I visited the automation department of a technical university. They need one small indoor research robot this year: a car-like vehicle with a box body and a scanning sonar on a mast. Students will try mapping and path-planning software on it, and will repair and extend it themselves with hand tools.

- Their planner sends a speed and a steering angle. A set angle must hold with the motors unpowered.
- It drives at 0.12 m/s straight ahead on level vinyl or short carpet, in dry rooms, and turns round inside a 1 m circle.
- At most 520 x 310 mm on the floor, 660 mm high and 13 kg empty, since one person carries it.
- It takes 2 kg of added electronics inside the body, and 100 N from a hand leaning on top.
- 12 V system, 30 W on average, two hours per charge. Their charger gives 14.4 V, 1 A on a 5.5 x 2.1 mm plug.
- Sonar from 0.15 to 9 m, its axis at least 500 mm above the floor. It sweeps 300° or more in 5 s, in steps of 1° or finer, with straight ahead in mid-sweep.
- It will meet walls, table legs and boxes 100 mm high or more. It must feel them ahead and behind at 10 N or less, and stop from full speed before anything rigid hits. A broken sensing wire must stop it too. It must then be able to back away.
- A stop button within reach. The drives must not restart by themselves.
- Host link: RS-232 on a nine-way D-sub socket.

We have our usual prototype shop and suppliers: machining, welding, sheet metal, printing, joinery and composites, with castings, mouldings, gears, springs, circuit boards, coatings and catalogue parts from outside.

---

At the limits the vehicle weighs 13 + 2 = 15 kg, or 147 N. Carpet at 5% rolling resistance takes 7.4 N, and reaching 0.12 m/s in 0.2 s takes 9 N more. On 105 mm wheels that is 16.4 N x 52.5 mm = 0.86 N m. Driving is easy. Turning tightly and stopping in time will shape the machine.

**A car on three wheels**

Four wheels need a suspension or a rocking axle to stay on an uneven floor, and a linkage between the steered pair. Three always stand, so I take one steered wheel in front and two behind, 237 mm apart along the vehicle and 230 mm across.

Driving the steered wheel would save a differential. But the motor with its encoder is 116 mm long, and would have to swing with the fork, where the battery's cradle begins 60 mm behind the steering axis. I drive the rear axle.

At 60° of lock the middle of that axle runs on a radius of 237 / tan 60° = 137 mm, the inner wheel on 22 and the outer on 252. A solid axle would scrub. A single driven wheel, when it is the inner one, would need at least 136.8 / 21.8 = 6.3 times the 7.4 N of rolling drag, or 46 N, while its grip is about 20 N. So both wheels drive through a spur differential. I make it, with four bronze planets between two steel half shafts, inside a hollow aluminium axle on two 6902 bearings.

A 15 W gearmotor at 3,000 rpm and 139:1 gives 21.6 rpm, which is 0.119 m/s. It is rated here at 1.4 N m, and the driver's 1.2 A limit should hold the peak near 2.7. Two equal gears, module 1 with 48 teeth, bring this to the axle. Peak tooth force is 2.7 / 0.024 = 112 N, or 112 / (8 x 0.4) = 35 MPa at the root, and plain C45 yields above 300. Slots in the deck set their mesh.

For steering, a spur gearmotor would need current or a brake to hold its angle. A single-start worm with a lead angle of 3.6° holds by friction above 0.06, and greased bronze on steel has about 0.1. With 60% of the weight in front, as under braking, turning the front tyre on the spot takes about 0.7 x 88 N x 6 mm = 0.37 N m. The drive is rated at 0.5 N m, peak 1, and 3,000 / 6 / 40 = 12.5 rpm gives 75°/s. One milled base locates both worm and housing, so their distance needs no setting. A potentiometer on the stem reads the angle, and two pins stop the fork at 62°.

The fork has one leg of 3 mm steel. With 88 N on the wheel and a hand on the lid's front edge, which adds 100 x 308 / 237 = 130 N, the section through the axle's hole sees 218 x 19.5 / 35.7 = 119 MPa, against a yield of 235.

**Stopping within 12 mm**

A bumper that slides on guides jams when it is met at a corner: with 30 mm guides and a push 138 mm off centre, friction above 30 / (2 x 138) = 0.11 locks it. A hanging flap cannot jam that way, so each bumper is a folded 1.5 mm plate on two 4 mm pivots.

Two springs per flap, each about 7 N at rest (0.88 N/mm x 8 mm), push it out from 20 mm below the pivots. That makes 282 N mm, so the front's lower edge, 100 mm down, yields at 2.8 N, and the rear's, 79 mm down, at 3.6 N. Fingers on the top edge hold two microswitches closed at rest. A touch or a broken wire opens the loop.

The front plate leans out 7°. Its lower edge stands 25.3 mm ahead of the pivots, and a flat wall meets its top at 13.0, which leaves 12.3 mm. I expect to use 11.3:

- 2.7 until a switch opens (0.40 mm at the plunger, times 6.63)
- 0.6 while the relay drops
- 1.5 as the shorted motor runs out
- 2.9 in 3.2° of gear lash
- 3.6 on the tyres, with 40% of the weight left on the rear axle under braking, and a grip of 0.5

In a turn the outer corner moves forward up to twice as fast as the middle of the axle, so the controller must slow to 0.03 m/s at full lock; its software isn't in the model yet. Each switch bracket slides 1.5 mm either way in a slot, because 0.15 mm of plunger travel cannot be left to stacked tolerances.

Behind, the box overhangs the deck. A straight flap's lower edge would stop 4 mm short of the box's screw heads, so the rear one is bent out a further 39°.

**A head that counts its steps**

Endless rotation would need a slip ring in the transducer's lead. I let the lead hang in a loop and stop the sweep with a peg: 335°, its blind wedge facing backwards. A size 23 stepper, half-stepped, gives 0.9°, and at 84°/s a sweep takes 4 s. The head is some 50 g at a radius of 13 mm. Bringing it to speed in 5 ms takes 2.5 mN m, and the motor has 50. A magnet passing a Hall switch straight ahead checks the count.

**Box, battery and wiring**

Two hours at 30 W is 60 Wh. A 7 Ah lead battery holds 84 at the 20-hour rate, but at 2.5 A only some 70 to 75% of that, 59 to 63 Wh. At 2.5 kg it belongs low, so it hangs through the deck between the axles, in a steel cradle.

The box stands on six M4 rods, 50 mm above the deck. In that gap lie the steering gear, the bumper switches, a small stop button and a bracket with switches, fuse, charge socket and host socket. A shelf carries three boards. Above the two rear ones stands a drilled tray for the added electronics, on four hexagon spacers that take the place of the rods' upper nuts. A palm-sized stop button stands on top, on a folded bridge between the frame's long rails. Corner posts and rails make a frame, so the thin panels carry nothing. The end panels lap over the side panels and come off first.

For one vehicle no tooling pays. Most folded pieces are laser-cut from 5052, which takes an inside radius equal to its thickness; switch and button brackets, posts and the rails of deck and frame are sawn from angle; most round pieces are turned. Screws go into tapped holes or clinch nuts, so most joints need only one key.

A 15-way plug and the battery's two receptacles part chassis from box. Leads to the boards end in keyed plugs, and ties hold the long ones to shelf, frame and stepper, never to a panel. A self-holding relay feeds all three drives, and only the start button pulls it in. A second relay shorts the drive motor as its brake. Its coil returns through the switches of the bumper that leads, so the vehicle can back away. It holds itself in too, so a touch latches it out, and the controller pulses it in again only after the planner has sent zero speed.

Assembly starts from the deck: drive unit, axle, steering, side rails with glides, switches and bumpers, then cradle, shelf, tray, frame, battery, scanner, stop button, panels and lid.

**Against the hand-over note**

- Speed: missed. 0.119 m/s at the motor's nominal speed is 1% short, and 11 V costs about a tenth. The gearhead needs a ratio below 139:1, with the encoder holding 0.12; to be tested on a low battery.
- Steering held unpowered: expected from the worm; to be tested under vibration.
- Turning circle: met, 0.86 m over the front bumper's corner.
- Size: met, 469 x 278 x 598 mm.
- Mass: I budgeted 10 kg, and the pieces add up to about 11.7. Within 13, to be weighed.
- 2 kg inside: met as drawn. The shelf has no free floor or holes left for it, so it goes on the tray, which has 152 x 244 mm, a 3.4 mm hole every 20 mm and 110 mm of height above it. The tray sees (20 x 232 / 4) / (128 x 2² / 6) = 14 MPa, and one front ear at most (20 x 31) / (18 x 2² / 6) = 52, against a yield of 193. It covers the two rear boards only, where it leaves the battery its way out.
- Hand on top: met for strength as drawn; the lid sees (100 x 126 / 4) / (120 x 3² / 6) = 17.5 MPa between its supports, and acrylic breaks near 70. Standing is to be tested. On the wheels alone, at 11.7 kg, 115 x 58.5 / 148 = 45 N on a front corner would tip the vehicle. That is the price of three wheels. So two acetal glides hang from the front rods, as far out as the rear wheels and 4 mm clear of the floor, and the front edge takes 115 x 130 / 75 = 199 N. They may catch on carpet edges; the drive's peak of 2.7 / 0.0525 = 51 N then puts 51 x 135 / 10 = 690 N on a rod, or 79 MPa. How high the buyer's carpet edges are is still to be asked, and sets the gap. The rear edge tips first, at 115 x 103 / 102 = 116 N, too near 100 to count on before the vehicle is weighed and tried with its tray loaded; if it tips, it needs rear glides too.
- Two hours at 30 W: not shown. A new battery barely lasts, an aged one won't, so a 9 Ah one in the same case must replace it; to be tested with an aged battery.
- Host socket: met. The charge socket fits the plug, but its blocking diode keeps the battery below 14.4 V, so a low-loss MOSFET must take its place.
- Sonar: axis at 579 mm, 335° in 4 s, 0.9° steps, ahead in mid-sweep: met as a movement. The range is the bought module's rating. Missed is a 9 m reading at every step: its echo takes 18 / 343 = 52 ms, so 372 steps need 19.5 s. To ask the buyer: may far readings lie 84 x 0.052 = 4.4° apart, or the sweep take longer?
- Touch: met on paper for walls, legs and boxes, at under 4 N. An overhanging edge higher than about 107 mm needs more than 10 N, and from the pivots' height, 135 mm, upward it is not felt at all.
- Stopping: to be tested. One millimetre of margin in front is thin, and rests on tyre grip, catalogue lash and the slowing in turns. Before release the front plate must lean out further; the length leaves 51 mm.
- Backing away: the circuit allows it, given the controller's pulse.
- No self-restart: met by the circuit after a stop or a power cut, when the first relay stays out. After a touch the bumper springs back, and a planner that repeats its speed would drive on, so the second relay must stay out until the planner has sent zero speed. That needs the missing software.
- Broken wire: met for the bumper that leads; a break in the other one's loop shows only when the vehicle reverses its direction. That half is missed: the drive board must watch both loops.
- Stop button: met. The one under the box is small and low, and can be reached from one side only, so the palm-sized one stands on top, behind the mast. The lid's hole for it lies over its bridge, so the lid's widest span stays the 126 mm in front. With 100 N on its middle the bridge sees (100 x 225 / 4) / 241 = 23 MPa, against the tray's 193.
- Hand tools: met, but changing the battery means taking off lid, strap and leads. I accept that for its low place, since it charges through a socket. To reach the two rear boards, the panels come off and the tray slides out at the side.

design.py (build123d, millimetres) builds the pieces and their assembly, and ends with product, the parts list, where each made piece names the folder of its shop programs. Its other words: bodies: what moves as one, the first standing still; joins: how the copies of a body hold; joints: a tree, each at 0 in the pose drawn; stops: copies that meet at the end of a range; couples: gears, screws, belts and cables; followers: pushed along until they touch; rolls: how it runs on the floor; springs: their two ends; cables: drawn only; order: each copy with the way it comes from, and how far; show: about six seconds of the product at work; along: threaded on before the wire is fixed; carries: the load of its use; yearly: how many are made in a year; spec: the ratings, loads, sizes and flows of such a product; drives: what moves each axis; tools: tool points with their payload. Part 1 of 4:

FILE: design.py
"""3 V.A.: a three-wheeled research vehicle with a scanning sonar. The steered wheel, at -x, leads."""

from functools import cache
from math import acos, asin, atan2, cos, degrees, hypot, pi, radians, sin, tan

from build123d import *


# Sheet and fasteners
PLATE_T, BUMPER_T, PANEL_T, STEEL_T = 2, 1.5, 1, 3
CLEAR = {3: 3.4, 4: 4.5, 5: 5.5}  # clearance holes, ISO 273
PITCH = {2.5: 0.45, 3: 0.5, 4: 0.7, 5: 0.8, 8: 1.25}
WASHER = {3: (3.2, 7, 0.5), 4: (4.3, 9, 0.8), 5: (5.3, 10, 1), 8: (8.4, 16, 1.6)}  # bore, outside, thickness, ISO 7089
BEARING = {"6902": (15, 28, 7, 19.2), "6000": (10, 26, 8, 15.1), "688": (8, 16, 5, 10.6), "625": (5, 16, 5, 8.5)}  # bore, outside, width, inner ring
PRESS, RUN, SLIP = 0.08, 0.05, 0.02  # interference, running play and push fit, on the diameter
SEAT_PRESS, PIN_PRESS, STRETCH = 0.01, 0.02, 0.025  # an outer ring in its seat; a dowel in its hole; how much a tyre is stretched over its rim
SUNK_D = 2.24 * 3  # countersink for M3, ISO 10642
END_PLAY, PIN_ROOM = 0.1, 0.5  # along a shaft; under a pin in a blind hole
EDGE, LEAD_IN, SHOULDER, THREAD_ROOM = 0.3, 0.5, 1.5, 1.5
CLINCH_D, STANDOFF_L = 4.2, 10  # hole for self-clinching M3 nuts and standoffs
GROMMET_HOLE, GROMMET_BORE, LEAD_GROMMET_HOLE, LEAD_D = 20, 17, 7, 2  # the large ones pass a plug, the small ones grip their lead

# Wheels
WHEEL_D, TRACK, AXLE_X, STEER_X = 105, 230, 103, -134
AXLE_Z = WHEEL_D / 2
RIM_D, RIM_W, RIM_LIP, WEB_T = 82, 22, 2, 6
DISC_HOLE_D, DISC_HOLE_R, DISC_HOLE_ANGLE = 6, 26, 125
DOME_D, HUB_SEAT_D, HUB_IN, HUB_RECESS_D, HUB_FLOOR = 42, 22, 19, 13, 7
HUB_SCREW_Z, HUB_FLAT_L = -15, 6
FRONT_RIM_D, FRONT_W, FRONT_BOSS_D, FRONT_RING_D, FRONT_WEB_T = 64, 24, 21, 39, 16
SPOKES, SPOKE_W, SPOKE_ANGLE = 3, 6, -5
GROOVE_D, GROOVE_W, GROOVE_DEPTH = 50, 4, 1.5
FRONT_SEAT_Y, FRONT_BORE = 11, 13.5  # outer faces of the front wheel's bearings, and the bore between them
WHEEL_SPACER_BORE, SPACER_EDGE = 8.1, 0.2

# Chassis
DECK_X, DECK_Z = -11, 143
DECK_L, DECK_W, CHASSIS_W, SIDE_RAIL_H = 394, 248, 270, 25
EAR_L, EAR_W = 26, 266  # the deck widens under the switches
UNDER_Z = DECK_Z - PLATE_T
ROD_XS, ROD_Y = (-130, DECK_X, 152), 116
RODS = [(x, y) for y in (-ROD_Y, ROD_Y) for x in ROD_XS]
ROD_END_Z, ROD_L = 112, 90
FRONT_RODS, TRAY_RODS = RODS[::3], [rod for n, rod in enumerate(RODS) if n % 3]
GLIDE_D, GLIDE_GAP, GLIDE_RECESS_D = 20, 4, 9  # two glides under the front rods keep the vehicle from tipping
GLIDE_L, GLIDE_THREAD = UNDER_Z - PLATE_T - GLIDE_GAP, UNDER_Z - PLATE_T - ROD_END_Z + THREAD_ROOM
DECK_GROMMET = (-92, -70)

# Drive: a live axle of two tubes and a cage, with a spur differential and two half shafts inside
AXLE_D, FLAT_DEPTH, FLAT_L, AXLE_THREAD, AXLE_PLAY = 8, 0.5, 8, 11, 0.2
SHAFT_END = TRACK / 2 + HUB_FLOOR
BLOCK_W, BLOCK_T, BLOCK_WAIST, BLOCK_R, BLOCK_SCREW_X, BLOCK_Y = 66, 10, 26, 19, 22, 78  # BLOCK_Y: its inner face
BLOCK_H = UNDER_Z - AXLE_Z
BUSH_D, BUSH_L, BUSH_FLANGE_D, BUSH_FLANGE_T = 11, 12, 14, 1.5
AXLE_TUBE_D, AXLE_TUBE_FLAT, AXLE_FLANGE_T = 17, 1, 6
AXLE_TUBE_END = TRACK / 2 - HUB_IN - AXLE_PLAY - BUSH_FLANGE_T
CAGE_D, CAGE_W, CAGE_ROOM, CAGE_BOLTS = 50, 24, 0.5, [(0, -19.5), (0, 19.5)]
CAGE_PILOT_D, CAGE_PLAY, CAGE_RIM, CAGE_THREAD = 47, 0.15, 2, 10  # a rim at each end of the cage centres it on a tube's flange
DIFF_MODULE, DIFF_TEETH, SUN_Z, PLANET_Z, PLANET_NECK_D = 0.8, 18, 4.5, -3, 8  # the teeth begin at SUN_Z and PLANET_Z: a planet clears the other sun by 1.5
DIFF_PITCH_D, DIFF_TIP_D, GEAR_END = DIFF_MODULE * DIFF_TEETH, DIFF_MODULE * (DIFF_TEETH + 2), CAGE_W / 2 - AXLE_PLAY
PLANET_PIN_D, PLANET_PIN_L, PLANET_X, PLANET_Y = 4, 32, DIFF_PITCH_D * cos(radians(30)), DIFF_PITCH_D / 2
OWN_PINS, OTHER_PINS = [[(i * PLANET_X, j * i * PLANET_Y) for i in (-1, 1)] for j in (1, -1)]  # each tube holds two pins, and takes the ends of the other's
MODULE, SPUR_TEETH, BACKLASH, MESH_ANGLE = 1, 48, 0.04, 60  # BACKLASH comes off each tooth
GEAR_W, GEAR_HUB_L, GEAR_Y, MOTOR_HUB_D, AXLE_HUB_D = 8, 10, -60, 20, 28
GEAR_SCREW_Z = -GEAR_HUB_L / 2
MOTOR_DX, MOTOR_DZ = MODULE * SPUR_TEETH * cos(radians(MESH_ANGLE)), MODULE * SPUR_TEETH * sin(radians(MESH_ANGLE))
MOTOR_X, MOTOR_Y, MOTOR_Z = AXLE_X + MOTOR_DX, -43, AXLE_Z + MOTOR_DZ
GUARD_T, GUARD_W, GUARD_H, GUARD_BACK, GUARD_REACH = 1.5, 58, 24, 25, 37
MOTOR_D, MOTOR_BOX_L, MOTOR_L, ENCODER_L, MOTOR_SHAFT_L = 42, 40, 100, 16, 25
MOTOR_PILOT_D, MOTOR_PCD = 25, 35  # face of a 42 mm planetary gearmotor
MOTOR_BOLTS = [(MOTOR_PCD / 2 * cos(radians(a)), MOTOR_PCD / 2 * sin(radians(a))) for a in (45, 135, 225, 315)]
TERMINAL_W, TERMINAL_OUT, TERMINAL_BACK, ENCODER_D, ENCODER_LUG = 10, 1, 8, 32, 4  # where motors and encoder carry their sockets
MOTOR_BRACKET_W, MOTOR_FOOT_L = 48, 37
MOTOR_FOOT_HOLES = [(x, y) for x in (-14, 14) for y in (14, 29)]
GEAR_PHASE = MESH_ANGLE + 180 / SPUR_TEETH

# Steering
STEER_RANGE = 60
CROWN_Z, FORK_W, FORK_Y = 113, 34, 18  # top of the fork, its width, its leg's inner face
STEM_D, STEM_FLANGE_D, STEM_FLANGE_T, STEM_SHOULDER_D = 10, 32, 6, 14
STEM_UNDERCUT, STEM_FLAT, STEM_FLAT_L, STEM_SPACER_BORE, HOUSING_BORE = 2, 1, 12, 10.1, 22
STEM_BOLTS = [(11, 0), (-11, 0), (0, -11)]
HOUSING_D, HOUSING_FLANGE_D, HOUSING_FLANGE_T, HOUSING_Z0, HOUSING_Z1 = 34, 58, 6, 121, 149
HOUSING_R = 22  # circle of its screws
HOUSING_BOLTS = [(HOUSING_R * cos(radians(a)), HOUSING_R * sin(radians(a))) for a in (70, 180, 290)]
STOP_PIN_D, STOP_PIN_L, STOP_R, OVERRUN = 6, 30, 24, 2  # the fork meets a pin OVERRUN past its range
STOP_ANGLE = radians(STEER_RANGE + OVERRUN) - acos((FORK_W + STOP_PIN_D) / 2 / STOP_R)
STOP_PINS = [(i * STOP_R * cos(STOP_ANGLE), -STOP_R * sin(STOP_ANGLE)) for i in (-1, 1)]
STEM_SPACER_L = HOUSING_Z1 - HOUSING_Z0 - 2 * BEARING["6000"][2]
WORM_Z, WORM_PITCH_D, WORM_TEETH, WORM_L, WORM_BACKLASH = 160, 16, 40, 20, 0.1
WORM_HUB_D, WORM_HUB_Y, WORM_SCREW_Y, WORM_BORE_L, WORM_NECK_D = 13, 23, 18, 12, 8
LEAD_ANGLE = degrees(asin(MODULE / WORM_PITCH_D))
WORM_LEAD = pi * MODULE / cos(radians(LEAD_ANGLE))
WORM_WHEEL_D = WORM_TEETH * WORM_LEAD / pi
WORM_X = STEER_X + (WORM_WHEEL_D + WORM_PITCH_D) / 2
WORM_GAP = pi * MODULE / 2 + WORM_BACKLASH  # width of the groove at the pitch circle
WORM_WHEEL_HUB_D, WORM_THREAD, RETAINERS = 22, 7, [(-11, 0), (11, 0)]  # two screws with washers keep the worm's bearing in
STEM_NUT_Z, STEM_THREAD_Z, STEM_TOP_Z, STEM_TIP_D = WORM_Z + GEAR_W / 2, 171, 190, 6
KEY_W, KEY_L, KEY_SEAT, KEY_Z = 3, 10, 1.8, 156  # DIN 6885 A
CHEEK_W, CHEEK_T, CHEEK_H, CHEEK_Y, CHEEK_SCREW_X = 32, 8, 35, 24, 10  # the two plates that carry the worm
CHEEK_SCREWS = [(WORM_X + i * CHEEK_SCREW_X, j * (CHEEK_Y + CHEEK_T / 2)) for i in (-1, 1) for j in (-1, 1)]
BASE_T, BASE_FRONT, BASE_LIP, BASE_W, CHANNEL_DEPTH = 6, 28, 6, 63, 1.5  # it sits on the housing's spigot, and both plates stand in its channel
CHEEK_Z = DECK_Z + BASE_T - CHANNEL_DEPTH
STEER_MOTOR_D, STEER_MOTOR_L, STEER_PILOT_D, STEER_SHAFT_D, STEER_SHAFT_L = 28, 68, 16, 6, 20
STEER_BOLTS = [(-11, 0), (11, 0)]
POT_PLATE_T, POT_D, POT_H, POT_EAR_Y, POT_LUG = 3, 24, 10, 17, 3
POT_Z = DECK_Z + CHEEK_H + POT_PLATE_T
STUB_FLANGE_D, STUB_FLANGE_T, STUB_PILOT_D, STUB_THREAD_L = 18, 3, 10, 12

# Battery, 12 V 7 Ah
BATTERY_X, BATTERY_Z, BATTERY_W, BATTERY_L, BATTERY_H = -38, 87, 65, 151, 94
BATTERY_ROOM = 1.5  # each side, in the deck
BATTERY_ROD_Y, BATTERY_ROD_Z, BATTERY_ROD_L = 86, 69, 125
STRAP_W, STRAP_L, CRADLE_H = 20, 2 * BATTERY_ROD_Y + 16, 14
M4_NUT_H, SPACER_D, SPACER_WALL = 3.2, 8, 1.5  # the nuts of cradle and strap tighten on tubes
CRADLE_SPACER_L, STRAP_SPACER_L = UNDER_Z - BATTERY_Z, 38
STRAP_Z = DECK_Z + M4_NUT_H + STRAP_SPACER_L
PAD_L, PAD_T = 100, STRAP_Z - BATTERY_Z - BATTERY_H  # 5 mm foam, as the strap squeezes it
FINGER_ROOM, WELL_ROOM = 15, 2.5  # the battery lifts out through the shelf: room at its sides, and at its ends and round the strap
POLE_X, POLE_Y, POLE_H, POLE_W, POLE_T, POLE_L = 22, 60, 4, 4.8, 0.8, 8  # F1 tabs, which point along the battery
COVER_W, COVER_L, COVER_H, COVER_LIP, COVER_GRIP = 8, 24, 6.5, 3, 0.04  # a receptacle's housing reaches COVER_LIP past the root of its tab

# Bumpers: x runs outward from the middle of the deck, or from the pivot and square to the plate
# From 0.12 m/s the laden vehicle stops in 11.3: 2.7 until a switch opens, 0.6 until the relay has dropped, 1.5 as the shorted motor runs out,
# 2.9 in the lash of gears (1.2 degrees) and gearhead (2), and 3.6 on the rear tyres alone, at a grip of 0.5.
PIVOT_X, PIVOT_Z, PIVOT_D, LEAN = 188, 135, 4, 7
BUMPER_W, BUMPER_FACE, BUMPER_TOP, BUMPER_H, BUMPER_R = 276, 13, 8, 110, 3
FRONT_RETURN, REAR_RETURN, KNEE_DROP, KNEE_ANGLE, KNEE_GAP = 44, 40, 40, 39, 2
FINGER_W, FINGER_L, FINGER_ANGLE, FINGER_ROOT = 8, 10, 8, (BUMPER_FACE, BUMPER_TOP + 1)
LEANING, FINGER_LEAN = Rot(0, -LEAN, 0), radians(LEAN + FINGER_ANGLE)
FINGER_AT = (Pos(PIVOT_X, 0, PIVOT_Z) * LEANING * Pos(FINGER_ROOT[0], 0, FINGER_ROOT[1])).position
PIN_HEAD_D, PIN_HEAD_T, CLIP_D, CLIP_T = 7, 0.8, 3.2, 0.6
CLIP_GROOVE = CLIP_T + 0.05
PIVOT_BUSH_D, PIVOT_BUSH_L, PIVOT_FLANGE_D, BUMPER_PLAY = 6, 3, 9, 0.3
PIVOT_FLANGE_T = (BUMPER_W - CHASSIS_W) / 2 - BUMPER_T - BUMPER_PLAY
PIN_GRIP = (BUMPER_W - CHASSIS_W) / 2 + PIVOT_BUSH_L + BUMPER_PLAY
STUD_Y, STUD_DROP, STUD_L = 103, 20, 30  # springs and rest nuts stand by the fingers, where the returns stiffen the plate
SPRING_D, SPRING_WIRE, SPRING_L, SPRING_FREE, SPRING_COILS = 8, 0.7, 16.5, 24.5, 7
GUIDE_D, GUIDE_L = 6, 7
WEB_X = BUMPER_FACE - BUMPER_T - SPRING_L
BUFFER_D, BUFFER_TIP_D, BUFFER_H, BUFFER_Y, BUFFER_DROP = 12, 10.1, 6, 85, 26  # the swing ends on rubber
BUFFER_EDGE = (WEB_X + BUFFER_H, BUFFER_DROP + BUFFER_TIP_D / 2)
SWING = round(degrees(asin((BUMPER_FACE - BUMPER_T) / hypot(*BUFFER_EDGE)) - atan2(*BUFFER_EDGE)), 1)
SIDE_RAIL_L, SIDE_RAIL_BEVEL = 396, 12  # its ends are cut back, clear of the swinging bumpers
RAIL_T, STUD_SLOT_W, STUD_SLOT_L = 3, 4, 6
RAIL_L, RAIL_IN_X, RAIL_DROP, RAIL_SCREW_X, RAIL_SCREW_YS = 216, 163, 33, 169, (-85, 0, 85)
SWITCH_Y, SWITCH_LIFT = 117, 4  # its outer face and its height over the deck
SWITCH_W, SWITCH_T, SWITCH_H = 16, 10.3, 28  # IEC V3 case, terminals up
SWITCH_HOLES = [(-13.1, SWITCH_LIFT + 2.9), (-2.8, SWITCH_LIFT + 25.1)]  # 10.3 by 22.2, from the plunger's face and the deck
LUG_W, LUG_T, LUG_L, BREAK_LUG_X, MAKE_LUG_X, COMMON_LUG_X = 4.8, 0.5, 10, -4.5, -11, -19
FLAG_W, FLAG_H, SLEEVE_W, SLEEVE_T, SLEEVE_L, SLEEVE_TOP = 9, 13, 6.5, 3.5, 19, 40  # the push-on receptacles of a switch's wires
SWITCH_BRACKET_L, SWITCH_BRACKET_H, SWITCH_BRACKET_T, SWITCH_FOOT, SWITCH_FOOT_Y = 18, 32, 3, 15, 8
# Each switch is set on its own: with the bumper's lower edge held 1 in, its bracket is slid out until the switch clicks, and screwed tight.
SWITCH_FOOT_PITCH, SWITCH_SETTING = 8, 1.5  # either way, in a slot through deck and side rail
PLUNGER_D, PLUNGER_L, PLUNGER_TRAVEL = 3, 8, 1.2
PLUNGER_CLICK, PLUNGER_HELD = 1.6, 0.15  # IEC V3: it switches 14.7 from the back hole
PLUNGER_Z = DECK_Z + SWITCH_HOLES[1][1] - 20.2  # IEC V3: 20.2 from the far hole
PLUNGER_X = FINGER_AT.X - (PLUNGER_Z - FINGER_AT.Z) * tan(FINGER_LEAN) - (BUMPER_T + PLUNGER_D / 2) / cos(FINGER_LEAN)
SWITCH_X, FINGER_Y = round(PLUNGER_X + PLUNGER_D / 2 + PLUNGER_HELD - PLUNGER_CLICK, 2), SWITCH_Y - SWITCH_T / 2  # the face from which the plunger stands
SWITCH_BRACKET_X = SWITCH_X - SWITCH_W / 2

# Box
BOX_L, BOX_W, BOX_Z, BOX_H = 410, 260, 193, 245
TOP_Z, SHELF_Z = BOX_Z + BOX_H, BOX_Z + PLATE_T
LAP = 0.5  # play of the side panels under the end panels' returns
FRAME_L, FRAME_W = BOX_L - 2 * PANEL_T, BOX_W - 4 * PANEL_T - 2 * LAP
RETURN_W, RIM_FLANGE = 11, 9
SIDE_SCREW_X, END_SCREW_Y, SCREW_INSET = 178, 116, 11.5
PANEL_SCREW_ZS = (BOX_Z + SCREW_INSET, TOP_Z - SCREW_INSET)
LID_T, LID_GAP, LID_HOLE_D = 3, 1, 4  # room for the acrylic to swell with heat
LID_Z = TOP_Z - LID_T
LID_SCREWS, LID_CORNER_SCREWS = [[(i * 189, j * y) for i in (-1, 1) for j in (-1, 1)] for y in (36, 114)]
LID_GRIP, LID_GRIP_D = (69, 96), 20  # a finger hole behind the mast bracket
SHELF_H, ANGLE_W, POST_T = 22, 20, 3
TRAY_POST_L, TRAY_POST_THREAD = 70, 10
TRAY_Z = SHELF_Z + TRAY_POST_L  # its underside, clear of the leads over the boards
TRAY_EAR_X, TRAY_FRONT, TRAY_BACK, TRAY_W, TRAY_EAR_W, TRAY_PITCH = -21, 20, 172, 244, 18, 20  # its two ears pass the battery's way out
POST_TOP = LID_Z - 2 * PLATE_T
POST_MID = BOX_Z + BOX_H / 2
POST_L = 2 * (POST_TOP - POST_MID)
POST_SCREW_X, POST_SCREW_DZ = 190, 107
HATCH_X, HATCH_L, HATCH_W = -134, 60, 72  # under the drive board: the way to the steering gear
SHELF_GROMMETS = [(35, 35), (-146, -78)]
BUTTON_X, BUTTON_Y, BUTTON_DROP, BUTTON_BRACKET_L, BUTTON_HOLE_D = -146, -120, 10, 19, 7.2
CAP_D, CAP_H, CAP_BORE, CAP_DEPTH = 9, 5, 4, 2.5
BUTTON_SCREWS = [(-5, 14), (5, 14)]
SOCKET_X, SOCKET_Y, SOCKET_L, SOCKET_W, SOCKET_DROP = -96, -109, 50, 14, 15
SOCKET_SCREWS = [(-18, 14), (18, 14)]
PLUG_L, PLUG_W, PLUG_H = 46, 12, 21
NOSE_L, NOSE_W, NOSE_H, NOSE_KEY, NOSE_GRIP = 42, 8, 7, 3, 0.04
SERVICE_X, SERVICE_Y, SERVICE_L, SERVICE_W, SERVICE_DROP = 72, 118, 146, 30, 17
SERVICE_HOLES = {"fuse": (56, 12.2), "main": (34, 6.2), "motor": (16, 6.2), "start": (-2, BUTTON_HOLE_D), "charge": (-22, 8.2)}
SERVICE_SCREWS = [(-43, 20), (43, 20)]
HOST_X, HOST_CUT_OUT, HOST_SCREWS = -53, (19.8, 11.2), [(-12.5, 0), (12.5, 0)]  # D-sub DE-9, IEC 60807, mounted from behind
HOST_FLANGE_T, HOST_SHELL_L, HOST_BODY_L, HOST_NUT_L, HOST_L, JACK_SCREW_L = 0.8, 6, 5, 4, 10, 6

# Scanner
BRIDGE_W, BRIDGE_L, BRIDGE_H, BRIDGE_FLANGE_L = 116, 240, 16, 208
STEPPER_D, STEPPER_L, STEPPER_FLANGE_T, STEPPER_SPACER_T = 57, 41, 5, 5
STEPPER_PILOT_D, STEPPER_SQUARE, STEPPER_SHAFT_D, STEPPER_SHAFT_L = 38.1, 47.1, 6.35, 20.6  # NEMA 23 face and shaft
STEPPER_BOLTS = [(i * STEPPER_SQUARE / 2, j * STEPPER_SQUARE / 2) for i in (-1, 1) for j in (-1, 1)]
BRIDGE_Z = LID_Z - PLATE_T  # its underside
STEPPER_Z = BRIDGE_Z - STEPPER_SPACER_T
NUT_STRIP_W, NUT_STRIP_L = 8, 56  # two lie in the mast bracket and take the stepper's screws
BRIDGE_SCREWS = [(x, y) for x in (-35, 35) for y in (-114, 114)]
STOP_X, STOP_BRIDGE_W = 160, 46  # a second bridge carries the palm-sized stop button
STOP_SCREWS = [(x, y) for x in (STOP_X - 9, STOP_X + 9) for y in (-112.5, 112.5)]
PALM_D, PALM_THREAD_D, PALM_HOLE_D, PALM_LID_D, PALM_DEPTH, PALM_NUT_H = 40, 22, 22.3, 44, 30, 4  # the lid lifts off over its head
TUBE_W, TUBE_H, TUBE_L, TUBE_R, TUBE_BORE, TUBE_PILOT_D = 60, 50, 57, 2, 10, 11.3  # the mast bracket
MAST_BLOCK_H, MAST_BLOCK_THREAD, MAST_BLOCK_SCREWS = 24, 10, [(-18, 18), (18, -18)]
MAST_BLOCK_Z = LID_Z + TUBE_H - PLATE_T  # its top
MAST_BUSH_D, MAST_BUSH_L, MAST_BUSH_FLANGE_D, MAST_BUSH_FLANGE_T = 8, 20, 11, 2.4
COUPLING_D, COUPLING_L, COUPLING_Z, COUPLING_SCREW_ZS = 21, 19, 439, (5, 14.5)
PEG_D, PEG_L, PEG_DEPTH, PEG_ANGLE = 3, 12, 5.5, 45
HOME_R, HOME_HEAD_D, HOME_HEAD_H, HOME_THREAD = 14, 6, 3.3, 7  # the screw that ends the sweep lies captive under the bracket's wall
HOME_PIN = (HOME_R * cos(radians(PEG_ANGLE + 90)), HOME_R * sin(radians(PEG_ANGLE + 90)))
HOME_GAP = degrees(asin(PEG_D / HOME_R))
MAGNET_D, MAGNET_T, MAGNET_R, MAGNET_HOLE_D = 3, 2, 7.5, 3.1  # under the coupling; it passes the index switch as the head looks ahead
INDEX_W, INDEX_L, INDEX_T, INDEX_LEAD = 4, 12, 1.5, (24, -34)
MAST_COLLAR_D, MAST_COLLAR_L = 22, 10
MAST_COLLAR_Z = MAST_BLOCK_Z + MAST_BUSH_FLANGE_T + END_PLAY
MAST_D, MAST_Z, FERRULE_Z, FERRULE_D, MAST_SOCKET_L, FERRULE_STUD_L = 5, 449, 536, 7, 12, 7.5
HEAD_Z, HEAD_D, HEAD_BACK, HEAD_FRONT, HEAD_FLAT = 579, 37, 4.5, 11.5, 0.5
FERRULE_L = HEAD_Z - HEAD_D / 2 + HEAD_FLAT - FERRULE_Z
TRANSDUCER_D, TRANSDUCER_T, SCREEN_D, SCREEN_H = 29, 6, 26, 2  # Polaroid series 7000
CUP_FLOOR, CUP_BORE, BEZEL_BORE, BEZEL_T = 3.5, TRANSDUCER_D + 0.3, 27, 1
CUP_SEAT_D = 8
CUP_POCKET, CUP_POCKET_D, CUP_WALL, TRANSDUCER_TABS, TAB_L = (0, 4), 18, 2.5, [(-4, 7), (4, 7)], 3  # room round the transducer's terminals
LEAD_HOLE_D, CUP_LEAD, LID_LEAD = 4, (4, 1), (37, 34)

# Boards: length, width, place, and their keyed connectors (series, ways, x, y)
BOARD_T, BOARD_INSET, VH_HOLE_D = 1.6, 5, 1.7
BOARD_Z = BOX_Z + STANDOFF_L
BOARDS = {
    "Power board": (140, 80, Pos(115, 48, BOARD_Z), {"J1": ("VH", 2, -52, 30), "J2": ("VH", 5, -25, 31), "J3": ("XH", 7, -44, -33), "J4": ("XH", 2, -55, -2), "J5": ("XH", 3, -55, -12),
                                                     "J6": ("XH", 8, 0, -33), "J7": ("XH", 2, 52, -33), "J8": ("VH", 3, -50, 14), "J9": ("XH", 5, -58, -22)}),
    "Drive board": (150, 100, Pos(-142, 15, BOARD_Z) * Rot(0, 0, 90), {"J1": ("VH", 5, 50, -26), "J2": ("VH", 2, -58, -41), "J3": ("XH", 2, -58, -27), "J4": ("XH", 4, -60, -15), "J5": ("XH", 3, -60, -4),
                                                                       "J6": ("XH", 6, -60, 22), "J8": ("XH", 5, -60, 7)}),
    "Processor board": (160, 100, Pos(105, -52, BOARD_Z), {"J1": ("XH", 8, 45, 41), "J2": ("XH", 6, -68, 30), "J3": ("XH", 3, 60, -33), "J4": ("XH", 4, -45, 41)}),
    "Scanner board": (104, 64, Pos(0, -70, LID_Z - STANDOFF_L) * Rot(180, 0, 0), {"J1": ("XH", 3, 26, 25), "J2": ("XH", 6, -26, -25), "J3": ("XH", 4, 24, -25), "J4": ("XH", 2, -1, 26), "J5": ("XH", 5, 43, -14)}),
}
CONNECTOR = {"XH": (2.5, 4.9, 5.8, 10), "VH": (3.96, 3.9, 8.5, 16.5)}  # pitch, length beyond the pins, width, mated height
RANGER_L, RANGER_W, RANGER_AT = 66, 46, Pos(0, 76, LID_Z - STANDOFF_L) * Rot(180, 0, 0)
CABLE_CLIPS = [(15, -99), (-55, -99)]

# Cable ties: the lanes keep clear of the boards, of the battery's well and of the panels, which come off
TIE_BASE, TIE_BASE_T, TIE_W, TIE_T = 13, 3, 2.5, 1
BUNDLE_D = {"Small tie": 4, "Medium tie": 6, "Large tie": 9}  # across the leads that each is drawn round
FAR_LANE_Y, FAR_LANE_XS, MINUS_TIE = 106, (-52, 8), (-77, 88)
NEAR_LANE = [(-112, -76), (-38, -106), (17, -55)]
REAR_TIE, PLUS_TIE, SERVICE_TIE = (192, -45), (17, 42), (80, 30)
RISER_X, RISER_ZS, RISER_XS = 190, (270, 370), (140, 75)  # up the near rear post, and along the near rail

UP, DOWN = (0, 0, 1), (0, 0, -1)
ON_FLOOR, HANGING = (Align.CENTER, Align.CENTER, Align.MIN), (Align.CENTER, Align.CENTER, Align.MAX)
SIDES = (-1, 1)


# Sketches and features that many pieces share

def C(size=EDGE):
    return chamfer, size


def R(size):
    return fillet, size


def outline(points, plane=Plane.XY):
    """A polygon; a corner with C(size) or R(size) after it is chamfered or rounded."""
    with BuildSketch(plane) as sketch:
        Polygon(*[p[:2] for p in points], align=None)
        for x, y, (finish, size) in (p for p in points if len(p) == 3):
            finish(sketch.vertices().sort_by_distance((x, y, 0))[0], size)
    return sketch.sketch


def half_section(*points):
    """The half section (radius, z) of a turned piece."""
    return outline(points, Plane.XZ)


def folded(points, t, plane):
    """The section of a sheet that is folded along the points. Its thickness lies to their left, and its inside radius is t."""
    line = [Vector(p) for p in points]
    lefts = [Vector(0, 0, 1).cross(b - a).normalized() for a, b in zip(line, line[1:])]
    near, far = [], []
    for point, before, after in zip(line, lefts[:1] + lefts, lefts + lefts[-1:]):
        other, turn = point + (before + after) * (t / (1 + before.dot(after))), before.cross(after).Z
        near.append((point.X, point.Y, *([R(2 * t if turn > 0 else t)] if turn else [])))
        far.append((other.X, other.Y, *([R(t if turn > 0 else 2 * t)] if turn else [])))
    return outline(near + far[::-1], plane)


def angle_section(a, b, t, plane):
    """A stock angle with its heel at the origin; the signs of the legs say where they point."""
    ta, tb = t * a / abs(a), t * b / abs(b)
    return outline([(0, 0), (a, 0), (a, tb), (ta, tb), (ta, b), (0, b)], plane)


def facing(at, axis, x=None):
    """The place whose z points along axis."""
    return Location(Plane(origin=at, x_dir=x or ((0, 1, 0) if abs(axis[0]) > 0.5 else (1, 0, 0)), z_dir=axis))


def core_depth(d, depth):
    """How deep the tap drill goes for a blind thread."""
    return depth + 3 * PITCH[d]


@cache
def tapped(d, depth):
    """A blind tapped hole, with the run-out and the point of its drill."""
    core, deep = (d - PITCH[d]) / 2, core_depth(d, depth)
    with BuildPart() as hole:
        revolve(half_section((0, 0), (d / 2, 0), (d / 2, -depth), (core, -depth), (core, -deep), (0, -deep - core * tan(radians(20)))))
    return hole.part


def bearing_seat(size):
    """Diameter and depth of the seat for a bearing's outer ring."""
    return BEARING[size][1] - SEAT_PRESS, BEARING[size][2]


def ring(bore, outside, length, edge=0):
    with BuildPart() as part:
        Cylinder(outside / 2, length, align=ON_FLOOR)
        Hole(bore / 2)
        if edge:
            chamfer(part.edges().filter_by(GeomType.CIRCLE), edge)
    return part.part


def toothed(teeth, pitch_d, module=MODULE, backlash=BACKLASH):
    """An involute wheel, 20 degrees, with a tooth on +x."""
    base = pitch_d / 2 * cos(radians(20))
    involute = lambda r: tan(a := acos(min(base / r, 1))) - a
    half = lambda r: pi / 2 / teeth - backlash / pitch_d + involute(pitch_d / 2) - involute(r)
    root, pitch, tip = pitch_d / 2 - 1.25 * module, pitch_d / 2, pitch_d / 2 + module
    with BuildSketch() as sketch:
        with BuildLine():
            for k in range(teeth):
                at = lambda r, a: (r * cos(a + 2 * pi * k / teeth), r * sin(a + 2 * pi * k / teeth))
                ThreePointArc(*[at(r, -half(r)) for r in (root, pitch, tip)])
                ThreePointArc(at(tip, -half(tip)), at(tip, 0), at(tip, half(tip)))
                ThreePointArc(*[at(r, half(r)) for r in (tip, pitch, root)])
                ThreePointArc(at(root, half(root)), at(root, pi / teeth), at(root, 2 * pi / teeth - half(root)))
        make_face()
    return sketch.sketch


def mounting_holes(length, width):
    return [(i * (length / 2 - BOARD_INSET), j * (width / 2 - BOARD_INSET)) for i in SIDES for j in SIDES]


def standoff_feet(length, width, place):
    """Where a board's standoffs are pressed into the sheet that carries it."""
    return [place * Pos(x, y, -STANDOFF_L) for x, y in mounting_holes(length, width)]


SHELF_STANDOFFS = [foot for name in ("Power board", "Drive board", "Processor board") for foot in standoff_feet(*BOARDS[name][:3])]
BRIDGE_STANDOFFS = standoff_feet(*BOARDS["Scanner board"][:3]) + standoff_feet(RANGER_L, RANGER_W, RANGER_AT)
CORNERS = [(i, j) for i in SIDES for j in SIDES]  # front near, front far, rear near, rear far
RAIL_SCREWS = [(DECK_X + i * RAIL_SCREW_X, y) for i in SIDES for y in RAIL_SCREW_YS]
SWITCH_SLOTS = [(DECK_X + i * SWITCH_BRACKET_X, j * (SWITCH_Y + SWITCH_FOOT_Y)) for i, j in CORNERS]
SWITCH_FOOT_SCREWS = [(x + i * SWITCH_FOOT_PITCH / 2, y) for x, y in SWITCH_SLOTS for i in SIDES]
BLOCK_SCREWS = [(AXLE_X + i * BLOCK_SCREW_X, j * (BLOCK_Y + BLOCK_T / 2)) for j in SIDES for i in SIDES]
MOTOR_FOOT_SCREWS = [(MOTOR_X + x, MOTOR_Y + y) for x, y in MOTOR_FOOT_HOLES]
BATTERY_RODS = [(BATTERY_X, j * BATTERY_ROD_Y) for j in SIDES]
BRACKET_SCREWS = [(BUTTON_X + x, BUTTON_Y + y) for x, y in BUTTON_SCREWS] + [(SERVICE_X - x, SERVICE_Y - y) for x, y in SERVICE_SCREWS]


# Chassis

def switch_slot():
    with BuildSketch() as slot:
        SlotCenterToCenter(SWITCH_FOOT_PITCH + 2 * SWITCH_SETTING, CLEAR[3])
    return slot.sketch


def make_deck():
    """Origin in its top, under the mast."""
    with BuildPart() as deck:
        with BuildSketch():
            with Locations((DECK_X, 0)):
                Rectangle(DECK_L - EAR_L, DECK_W)
                with Locations(*[(i * (DECK_L - EAR_L) / 2, 0) for i in SIDES]):
                    RectangleRounded(EAR_L, EAR_W, 2)
            with Locations(*RODS, *BATTERY_RODS, *[(STEER_X + x, y) for x, y in HOUSING_BOLTS]):
                Circle(CLEAR[4] / 2, mode=Mode.SUBTRACT)
            with Locations(*RAIL_SCREWS, *CHEEK_SCREWS):
                Circle(CLEAR[3] / 2, mode=Mode.SUBTRACT)
            with Locations(*SWITCH_SLOTS):
                add(switch_slot(), mode=Mode.SUBTRACT)
            with Locations(*BLOCK_SCREWS):
                Circle(CLEAR[5] / 2, mode=Mode.SUBTRACT)
            with Locations(*MOTOR_FOOT_SCREWS):  # these set the mesh of the spur gears
                SlotCenterToCenter(3, CLEAR[4], mode=Mode.SUBTRACT)
            with Locations((STEER_X, 0)):
                Circle(HOUSING_D / 2 + 0.15, mode=Mode.SUBTRACT)
            with Locations(DECK_GROMMET):
                Circle(GROMMET_HOLE / 2, mode=Mode.SUBTRACT)
            with Locations((BATTERY_X, 0)):
                RectangleRounded(BATTERY_W + 2 * BATTERY_ROOM, BATTERY_L + 2 * BATTERY_ROOM, 2, mode=Mode.SUBTRACT)
        extrude(amount=-PLATE_T)
    return deck.part


def make_side_rail():
    """Drilled for either side. Origin in the middle of its heel; it faces +y."""
    y = -CHASSIS_W / 2
    with BuildPart() as rail:
        extrude(angle_section(-SIDE_RAIL_H, -SIDE_RAIL_H, PLATE_T, Plane.YZ), SIDE_RAIL_L / 2, both=True)
        for i in SIDES:
            split(bisect_by=Plane(origin=(i * SIDE_RAIL_L / 2, 0, 0), z_dir=(-i, 0, tan(radians(SIDE_RAIL_BEVEL)))))
        with Locations(*{(i * (x - DECK_X), y + ROD_Y) for x in ROD_XS for i in SIDES}):
            Hole(CLEAR[4] / 2)
        with BuildSketch():
            with Locations(*[(i * SWITCH_BRACKET_X, y + SWITCH_Y + SWITCH_FOOT_Y) for i in SIDES]):
                add(switch_slot())
        extrude(amount=-PLATE_T, mode=Mode.SUBTRACT)
        with Locations(*[facing((i * PIVOT_X, 0, PIVOT_Z - UNDER_Z), (0, 1, 0)) for i in SIDES]):
            Hole(PIVOT_BUSH_D / 2)
    return rail.part


def make_battery_cradle():
    half = BATTERY_W / 2 + 2 * PLATE_T
    with BuildPart() as cradle:
        extrude(folded([(-half, CRADLE_H), (-half, 0), (half, 0), (half, CRADLE_H)], PLATE_T, Plane.XZ), BATTERY_L / 2, both=True)
        with BuildSketch():
            RectangleRounded(STRAP_W, STRAP_L, 6)
        extrude(amount=PLATE_T)
        with Locations(*[(0, j * BATTERY_ROD_Y) for j in SIDES]):
            Hole(CLEAR[4] / 2)
    return cradle.part


def make_battery_strap():
    with BuildPart() as strap:
        with BuildSketch():
            RectangleRounded(STRAP_W, STRAP_L, 6)
            with Locations(*[(0, j * BATTERY_ROD_Y) for j in SIDES]):
                Circle(CLEAR[4] / 2, mode=Mode.SUBTRACT)
        extrude(amount=STEEL_T)
    return strap.part


def make_cradle_spacer():
    return ring(SPACER_D - 2 * SPACER_WALL, SPACER_D, CRADLE_SPACER_L)


def make_strap_spacer():
    return ring(SPACER_D - 2 * SPACER_WALL, SPACER_D, STRAP_SPACER_L)


def make_glide():  # screwed up a support rod, it bears on the side rail round the nut; origin in its top
    with BuildPart() as glide:
        revolve(half_section((0, 0), (GLIDE_D / 2, 0, C()), (GLIDE_D / 2, -GLIDE_L, R(5)), (0, -GLIDE_L)))
        Hole(GLIDE_RECESS_D / 2, M4_NUT_H + PIN_ROOM)
        add(tapped(4, GLIDE_THREAD), mode=Mode.SUBTRACT)
    return glide.part


# Drive

def make_bearing_block():
    """Origin on the axle, in the inner face; y points up to the deck."""
    seat, width = bearing_seat("6902")
    with BuildPart() as block:
        right = [(BLOCK_R - 5, -BLOCK_R, R(10)), (BLOCK_W / 2, BLOCK_WAIST, R(10)), (BLOCK_W / 2, BLOCK_H)]
        extrude(outline(right + [(-x, *rest) for x, *rest in right[::-1]]), -BLOCK_T)
        bore = seat / 2 - SHOULDER
        revolve(half_section((0, 0), (seat / 2 + LEAD_IN, 0), (seat / 2, -LEAD_IN), (seat / 2, -width), (bore, -width), (bore, -BLOCK_T), (0, -BLOCK_T)), mode=Mode.SUBTRACT)
        with Locations(*[facing((i * BLOCK_SCREW_X, BLOCK_H, -BLOCK_T / 2), (0, 1, 0)) for i in SIDES]):
            add(tapped(5, 12), mode=Mode.SUBTRACT)
    return block.part


def flanged_bush(bore, outside, length, flange_d, flange_t):
    """The flange lies on z = 0, and the shank points to -z."""
    with BuildPart() as bush:
        revolve(half_section((bore / 2, -length, C()), (outside / 2, -length, C()), (outside / 2, 0), (flange_d / 2, 0), (flange_d / 2, flange_t, C()), (bore / 2, flange_t, C())))
    return bush.part


def make_axle_bush():
    return flanged_bush(AXLE_D + RUN, BUSH_D - SLIP, BUSH_L, BUSH_FLANGE_D, BUSH_FLANGE_T)


AXLE_RECESS_D, PLANET_HOLE_L = BUSH_FLANGE_D + 0.5, (PLANET_PIN_L - CAGE_W) / 2 + AXLE_PLAY
PLANET_HOLES = [(OWN_PINS, PLANET_PIN_D - PIN_PRESS), (OTHER_PINS, PLANET_PIN_D + SLIP)]


def axle_tube_section():
    face, back, journal, r = CAGE_W / 2, CAGE_W / 2 + AXLE_FLANGE_T, BEARING["6902"][0] / 2, AXLE_TUBE_D / 2
    flange = (CAGE_PILOT_D - CAGE_PLAY) / 2
    return half_section((AXLE_RECESS_D / 2, face), (flange, face), (flange, back, C(LEAD_IN)), (r, back, R(1.5)), (r, BLOCK_Y), (journal, BLOCK_Y), (journal, AXLE_TUBE_END, C(LEAD_IN)),
                        (BUSH_D / 2, AXLE_TUBE_END, C()), (BUSH_D / 2, face + BUSH_FLANGE_T, C()), (AXLE_RECESS_D / 2, face + BUSH_FLANGE_T))


def make_axle_tube():  # origin in the middle of the axle
    with BuildPart() as tube:
        revolve(axle_tube_section())
        with Locations(*CAGE_BOLTS):
            Hole(CLEAR[4] / 2)
        for pins, d in PLANET_HOLES:
            with Locations(*[facing((x, y, CAGE_W / 2), DOWN) for x, y in pins]):
                CounterSinkHole(d / 2, PLANET_PIN_D / 2 + LEAD_IN, PLANET_HOLE_L, 90)
                Hole(PLANET_PIN_D / 2 - 0.1, PLANET_HOLE_L + PIN_ROOM)
        with Locations((AXLE_TUBE_D / 2, 0, GEAR_SCREW_Z - GEAR_Y)):
            Box(2 * AXLE_TUBE_FLAT, AXLE_TUBE_D, FLAT_L, mode=Mode.SUBTRACT)
    return tube.part


def cage_window():
    r = DIFF_TIP_D / 2 + CAGE_ROOM
    with BuildSketch() as window:
        RectangleRounded(2 * (PLANET_X + r), 2 * (PLANET_Y + r), r)
    return window.sketch


def cage_section(bore=0):
    pilot, end = CAGE_PILOT_D / 2, CAGE_W / 2 + CAGE_RIM
    side = [(CAGE_D / 2, end), (pilot, end, C(LEAD_IN)), (pilot, CAGE_W / 2), (bore / 2, CAGE_W / 2)]
    return half_section(*side, *[(x, -z, *corner) for x, z, *corner in side[::-1]])


def make_differential_cage():  # it spaces the two tubes and shuts the gears in
    with BuildPart() as cage:
        revolve(cage_section())
        extrude(cage_window(), CAGE_W, both=True, mode=Mode.SUBTRACT)
        with Locations(*CAGE_BOLTS):
            Hole((4 - PITCH[4]) / 2)
        with Locations(*[(x, y, j * CAGE_W / 2) for x, y in CAGE_BOLTS for j in SIDES]):
            Hole(4 / 2, CAGE_THREAD)
    return cage.part


def half_shaft_blank(tip=DIFF_TIP_D):
    return half_section((0, SUN_Z), (tip / 2, SUN_Z), (tip / 2, GEAR_END), (AXLE_D / 2, GEAR_END), (AXLE_D / 2, SHAFT_END, C()), (0, SHAFT_END))


def make_half_shaft():  # with its sun gear; origin in the middle of the axle
    with BuildPart() as shaft:
        extrude(Pos(0, 0, SUN_Z) * toothed(DIFF_TEETH, DIFF_PITCH_D, DIFF_MODULE), GEAR_END - SUN_Z)
        revolve(half_shaft_blank(AXLE_D + 1))
        with Locations((0, 0, SHAFT_END)):
            add(tapped(5, AXLE_THREAD), mode=Mode.SUBTRACT)
        with Locations((AXLE_D / 2, 0, TRACK / 2 + HUB_SCREW_Z)):
            Box(2 * FLAT_DEPTH, AXLE_D, HUB_FLAT_L, mode=Mode.SUBTRACT)
    return shaft.part


def planet_blank():
    """The teeth are chamfered at the end that slides into mesh as the cage is shut."""
    bore, neck, tip = (PLANET_PIN_D + RUN) / 2, PLANET_NECK_D / 2, DIFF_TIP_D / 2
    return half_section((bore, -GEAR_END, C()), (neck, -GEAR_END, C()), (neck, PLANET_Z), (tip, PLANET_Z, C(DIFF_MODULE)), (tip, GEAR_END), (bore, GEAR_END, C()))


def make_planet():  # it meshes with one sun and with the planet beside it, and its neck clears the other sun
    with BuildPart() as planet:
        extrude(toothed(DIFF_TEETH, DIFF_PITCH_D, DIFF_MODULE), GEAR_END, both=True)
        revolve(planet_blank(), mode=Mode.INTERSECT)
    return planet.part


def cross_hole(d, z, reach, angle=0):
    """A radial hole from the axis outward."""
    with BuildPart() as hole:
        with Locations(Pos(0, 0, z) * Rot(0, 0, angle) * Rot(0, 90, 0)):
            Cylinder(d / 2, reach, align=ON_FLOOR)
    return hole.part


def spur_blank(shaft, hub, tip=MODULE * (SPUR_TEETH + 2)):
    bore = (shaft + SLIP) / 2
    return half_section((bore, -GEAR_HUB_L, C(LEAD_IN)), (hub / 2, -GEAR_HUB_L, C(LEAD_IN)), (hub / 2, 0), (tip / 2, 0), (tip / 2, GEAR_W), (bore, GEAR_W, C(LEAD_IN)))


def spur_gear(shaft, hub):
    with BuildPart() as gear:
        extrude(toothed(SPUR_TEETH, MODULE * SPUR_TEETH), GEAR_W)
        Hole(hub / 2)
        revolve(spur_blank(shaft, hub, hub + 2))
        add(cross_hole(4, GEAR_SCREW_Z, hub), mode=Mode.SUBTRACT)
    return gear.part


def make_motor_gear():
    return spur_gear(AXLE_D, MOTOR_HUB_D)


def make_axle_gear():
    return spur_gear(AXLE_TUBE_D, AXLE_HUB_D)


def make_gear_guard():  # its flanges keep fingers out of the mesh; origin on the motor's axis, with the axle toward -x
    half = GUARD_W / 2
    with BuildPart() as guard:
        extrude(folded([(-half, GUARD_H), (-half, 0), (half, 0), (half, GUARD_H)], GUARD_T, Plane.YZ.offset(-GUARD_REACH)), GUARD_REACH + GUARD_BACK)
        Hole(MOTOR_PILOT_D / 2)
        with Locations(Rot(0, 0, -MESH_ANGLE)), Locations(*MOTOR_BOLTS):
            Hole(CLEAR[4] / 2)
    return guard.part

def make_motor_bracket():  # origin on the motor's axis, in its face
    top, half = UNDER_Z - MOTOR_Z, MOTOR_BRACKET_W / 2
    with BuildPart() as bracket:
        extrude(folded([(MOTOR_FOOT_L, top), (-STEEL_T, top), (-STEEL_T, 0)], STEEL_T, Plane.YZ), half, both=True)
        with BuildSketch(Plane.XZ):
            Circle(half)
        extrude(amount=STEEL_T)
        with BuildSketch(Plane.XZ):
            Circle(MOTOR_PILOT_D / 2 + 0.1)
            with Locations(*MOTOR_BOLTS):
                Circle(CLEAR[4] / 2)
        extrude(amount=STEEL_T, mode=Mode.SUBTRACT)
        with Locations(*[(x, y, top) for x, y in MOTOR_FOOT_HOLES]):
            Hole(4 / 2, STEEL_T)
    return bracket.part


# Wheels

def rim_edge(d, w):
    """The channel that holds a tyre, from -z to +z."""
    r, floor, lip = d / 2, d / 2 - RIM_LIP, w / 2 - RIM_LIP
    return [(r, -w / 2, C()), (r, -lip), (floor, -lip), (floor, lip), (r, lip), (r, w / 2, C())]


def make_wheel_disc():
    r, face, web = RIM_D / 2, RIM_W / 2, WEB_T / 2
    dish = [(r - 2.5, face, R(1)), (r - 4.5, face - 3.5, R(1.5)), (r - 7, face - 4, R(1.5)), (r - 10, web, R(2)), (HUB_SEAT_D / 2, web, C())]
    with BuildPart() as disc:
        revolve(half_section(*rim_edge(RIM_D, RIM_W), *dish, *[(x, -z, corner) for x, z, corner in dish[::-1]]))
        with PolarLocations(DISC_HOLE_R, 2, DISC_HOLE_ANGLE):
            Hole(DISC_HOLE_D / 2)
    return disc.part


def hub_section():
    bore, seat, web, top = (AXLE_D + SLIP) / 2, (HUB_SEAT_D + PRESS) / 2, WEB_T / 2, RIM_W / 2
    return half_section((bore, -HUB_IN, C()), (seat - 0.5, -HUB_IN, C(LEAD_IN)), (seat - 0.5, -web - 1), (seat, -web), (seat, web), (DOME_D / 2, web), (DOME_D / 2, web + 1.5),
                        (DOME_D / 2 - 7, top, R(14)), (HUB_RECESS_D / 2, top, C()), (HUB_RECESS_D / 2, HUB_FLOOR), (bore, HUB_FLOOR))


def make_drive_hub():
    """A domed hub that is pressed into a wheel disc."""
    with BuildPart() as hub:
        revolve(hub_section())
        add(cross_hole(4, HUB_SCREW_Z, HUB_SEAT_D), mode=Mode.SUBTRACT)
    return hub.part


def front_hub_section():
    seat, width = bearing_seat("688")
    face, step = FRONT_W / 2, FRONT_SEAT_Y - width
    side = [(seat / 2, face, C(LEAD_IN)), (seat / 2, step), (FRONT_BORE / 2, step)]
    return half_section(*rim_edge(FRONT_RIM_D, FRONT_W), *side, *[(x, -z, *corner) for x, z, *corner in side[::-1]])


def spoke_windows():
    with BuildSketch() as windows:
        Circle(FRONT_RING_D / 2 - 0.5)
        Circle(FRONT_BOSS_D / 2 + 0.5, mode=Mode.SUBTRACT)
        with PolarLocations(FRONT_RING_D / 4, SPOKES, SPOKE_ANGLE):
            Rectangle(FRONT_RING_D / 2, SPOKE_W, mode=Mode.SUBTRACT)
        fillet(windows.vertices(), 3.2)
    return windows.sketch


def make_front_hub():
    with BuildPart() as hub:
        revolve(front_hub_section())
        for j in SIDES:
            face = Plane(origin=(0, 0, j * FRONT_W / 2), z_dir=(0, 0, -j))
            with BuildSketch(face):
                Circle(FRONT_RING_D / 2)
                Circle(FRONT_BOSS_D / 2, mode=Mode.SUBTRACT)
            extrude(amount=(FRONT_W - FRONT_WEB_T) / 2, mode=Mode.SUBTRACT)
            with BuildSketch(face):
                Circle((GROOVE_D + GROOVE_W) / 2)
                Circle((GROOVE_D - GROOVE_W) / 2, mode=Mode.SUBTRACT)
            extrude(amount=GROOVE_DEPTH, mode=Mode.SUBTRACT)
        extrude(spoke_windows(), FRONT_W, both=True, mode=Mode.SUBTRACT)
    return hub.part


def make_tyre(rim_d, w):
    r, lip = rim_d / 2, w / 2 - RIM_LIP
    under = round(STRETCH * r, 1)
    side = [(r - RIM_LIP - under, lip), (r - under, lip), (r - under, w / 2, C(under)), (WHEEL_D / 2, w / 2, R(8))]
    with BuildPart() as tyre:
        revolve(half_section(*side, *[(x, -z, *corner) for x, z, *corner in side[::-1]]))
    return tyre.part


def relief_of(d, pitch):
    """Diameter and width of the groove in which a thread ends."""
    return round(d - 1.4 * pitch, 1), 1.5 if pitch < 1 else 2


def thread_end(d, pitch, start, end):
    """A male thread from a shoulder at start, with its relief and its chamfer."""
    way, root, relief = (1 if end > start else -1), relief_of(d, pitch)[0] / 2, relief_of(d, pitch)[1]
    return [(root, start), (root, start + way * relief), (d / 2, start + way * relief), (d / 2, end, C(round(0.7 * pitch, 1)))]


STUB_PILOT_Z = -FORK_Y - STEEL_T + 0.4


def make_stub_axle():  # origin in the middle of the wheel
    bore, _, _, inner = BEARING["688"]
    tip, flange = FRONT_SEAT_Y - END_PLAY, STUB_FLANGE_T - FORK_Y
    with BuildPart() as stub:
        revolve(half_section((0, tip), (bore / 2, tip, C()), (bore / 2, -FRONT_SEAT_Y), (inner / 2, -FRONT_SEAT_Y), (inner / 2, flange), (STUB_FLANGE_D / 2, flange, C()), (STUB_FLANGE_D / 2, -FORK_Y),
                             (STUB_PILOT_D / 2, -FORK_Y), (STUB_PILOT_D / 2, STUB_PILOT_Z, C()), *thread_end(8, PITCH[8], STUB_PILOT_Z, STUB_PILOT_Z - STUB_THREAD_L), (0, STUB_PILOT_Z - STUB_THREAD_L)))
        with Locations((0, 0, tip)):
            add(tapped(5, AXLE_THREAD), mode=Mode.SUBTRACT)
    return stub.part


WHEEL_SPACER_L = 2 * (FRONT_SEAT_Y - BEARING["688"][2])


def make_wheel_spacer():
    return ring(WHEEL_SPACER_BORE, BEARING["688"][3], WHEEL_SPACER_L, SPACER_EDGE)


# Steering

def make_fork():  # origin on the stem, in the top of the crown
    drop = CROWN_Z - AXLE_Z
    with BuildPart() as fork:
        extrude(folded([(FORK_Y + STEEL_T, -drop), (FORK_Y + STEEL_T, 0), (0, 0)], STEEL_T, Plane.YZ), FORK_W / 2, both=True)
        Cylinder(FORK_W / 2, STEEL_T, align=HANGING)
        with BuildSketch(Plane.XZ.offset(-FORK_Y)):
            with Locations((0, -drop)):
                Circle(FORK_W / 2)
        extrude(amount=-STEEL_T)
        with Locations(facing((0, FORK_Y, -drop), (0, 1, 0))):
            Hole(STUB_PILOT_D / 2 + 0.1)
        Hole(STEM_D / 2 + 0.1)
        with Locations(*STEM_BOLTS):
            Hole(CLEAR[4] / 2)
    return fork.part


def make_stem():  # origin in the top of the fork's crown
    r, seat, nut, neck, top = STEM_D / 2, HOUSING_Z0 - CROWN_Z, STEM_NUT_Z - CROWN_Z, STEM_THREAD_Z - CROWN_Z, STEM_TOP_Z - CROWN_Z
    with BuildPart() as stem:
        revolve(half_section((0, 0.5 - STEEL_T), (r, 0.5 - STEEL_T, C(LEAD_IN)), (r, 0), (STEM_FLANGE_D / 2, 0, C()), (STEM_FLANGE_D / 2, STEM_FLANGE_T, C()), (STEM_SHOULDER_D / 2, STEM_FLANGE_T), (STEM_SHOULDER_D / 2, seat),
                             (r, seat), (r, nut - STEM_UNDERCUT), *thread_end(STEM_D, 1, nut - STEM_UNDERCUT, neck), (STEM_TIP_D / 2, neck), (STEM_TIP_D / 2, top, C(LEAD_IN)), (0, top)))
        with Locations(*STEM_BOLTS):
            Hole(4 / 2)
        with BuildSketch(Plane.YZ.offset(r - KEY_SEAT)):
            with Locations((0, KEY_Z - CROWN_Z)):
                SlotOverall(KEY_L, KEY_W, rotation=90)
        extrude(amount=KEY_W, mode=Mode.SUBTRACT)
        with Locations((STEM_TIP_D / 2, 0, top)):  # the flat that turns the potentiometer
            Box(2 * STEM_FLAT, STEM_TIP_D, STEM_FLAT_L, align=HANGING, mode=Mode.SUBTRACT)
    return stem.part


def make_stem_spacer():
    return ring(STEM_SPACER_BORE, STEM_SHOULDER_D, STEM_SPACER_L, EDGE)


def make_steering_housing():  # origin in the face that bears on the deck
    seat, width = bearing_seat("6000")
    low, high, r = HOUSING_Z0 - UNDER_Z, HOUSING_Z1 - UNDER_Z, HOUSING_D / 2
    with BuildPart() as housing:
        revolve(half_section((seat / 2, low, C(LEAD_IN)), (r, low, C(LEAD_IN)), (r, -HOUSING_FLANGE_T), (HOUSING_FLANGE_D / 2, -HOUSING_FLANGE_T, C()), (HOUSING_FLANGE_D / 2, 0, C()), (r, 0), (r, high, C(LEAD_IN)),
                             (seat / 2, high, C(LEAD_IN)), (seat / 2, high - width), (HOUSING_BORE / 2, high - width), (HOUSING_BORE / 2, low + width), (seat / 2, low + width)))
        with Locations(*HOUSING_BOLTS):
            Hole(4 / 2)
        with Locations(*STOP_PINS):
            Hole((STOP_PIN_D - PIN_PRESS) / 2)
    return housing.part


WORM_END = CHEEK_Y + BEARING["625"][2] - END_PLAY  # short of the ring's face, so that the end screw clamps it


def worm_blank():
    """The hub points to -z, the journal to +z."""
    bore = BEARING["625"][0]
    tip, shaft, floor = WORM_PITCH_D / 2 + MODULE, (STEER_SHAFT_D + SLIP) / 2, WORM_BORE_L - WORM_HUB_Y
    return half_section((0, floor + shaft * tan(radians(20))), (shaft, floor), (shaft, -WORM_HUB_Y, C()), (WORM_HUB_D / 2, -WORM_HUB_Y, C()), (WORM_HUB_D / 2, -WORM_L / 2), (tip, -WORM_L / 2), (tip, WORM_L / 2),
                        (WORM_NECK_D / 2, WORM_L / 2), (WORM_NECK_D / 2, CHEEK_Y), (bore / 2, CHEEK_Y), (bore / 2, WORM_END, C()), (0, WORM_END))


def make_worm():  # one start, right hand
    pitch, root, out = WORM_PITCH_D / 2, WORM_PITCH_D / 2 - 1.25 * MODULE, WORM_PITCH_D / 2 + 1.3 * MODULE
    half = lambda r: WORM_GAP / 2 + (r - pitch) * tan(radians(20))
    groove = Solid.sweep(half_section((root, -half(root)), (out, -half(out)), (out, half(out)), (root, half(root))).face(), Edge.make_helix(WORM_LEAD, WORM_LEAD, pitch), is_frenet=True)
    with BuildPart() as worm:
        revolve(worm_blank())
        for turn in range(-4, 5):
            with Locations((0, 0, (turn - 0.5) * WORM_LEAD)):
                add(groove, mode=Mode.SUBTRACT)
        add(cross_hole(3, -WORM_SCREW_Y, WORM_HUB_D), mode=Mode.SUBTRACT)
        with Locations((0, 0, WORM_END)):
            add(tapped(3, WORM_THREAD), mode=Mode.SUBTRACT)
    return worm.part


KEYWAY_TOP = STEM_D / 2 + 1.4


def worm_wheel_blank(tip=WORM_WHEEL_D / 2 + MODULE):
    bore, low = (STEM_D + SLIP) / 2, HOUSING_Z1 - WORM_Z
    return half_section((bore, low, C()), (7.5, low), (7.5, low + 1), (WORM_WHEEL_HUB_D / 2, low + 1, C()), (WORM_WHEEL_HUB_D / 2, -GEAR_W / 2), (tip, -GEAR_W / 2), (tip, GEAR_W / 2), (bore, GEAR_W / 2, C()))
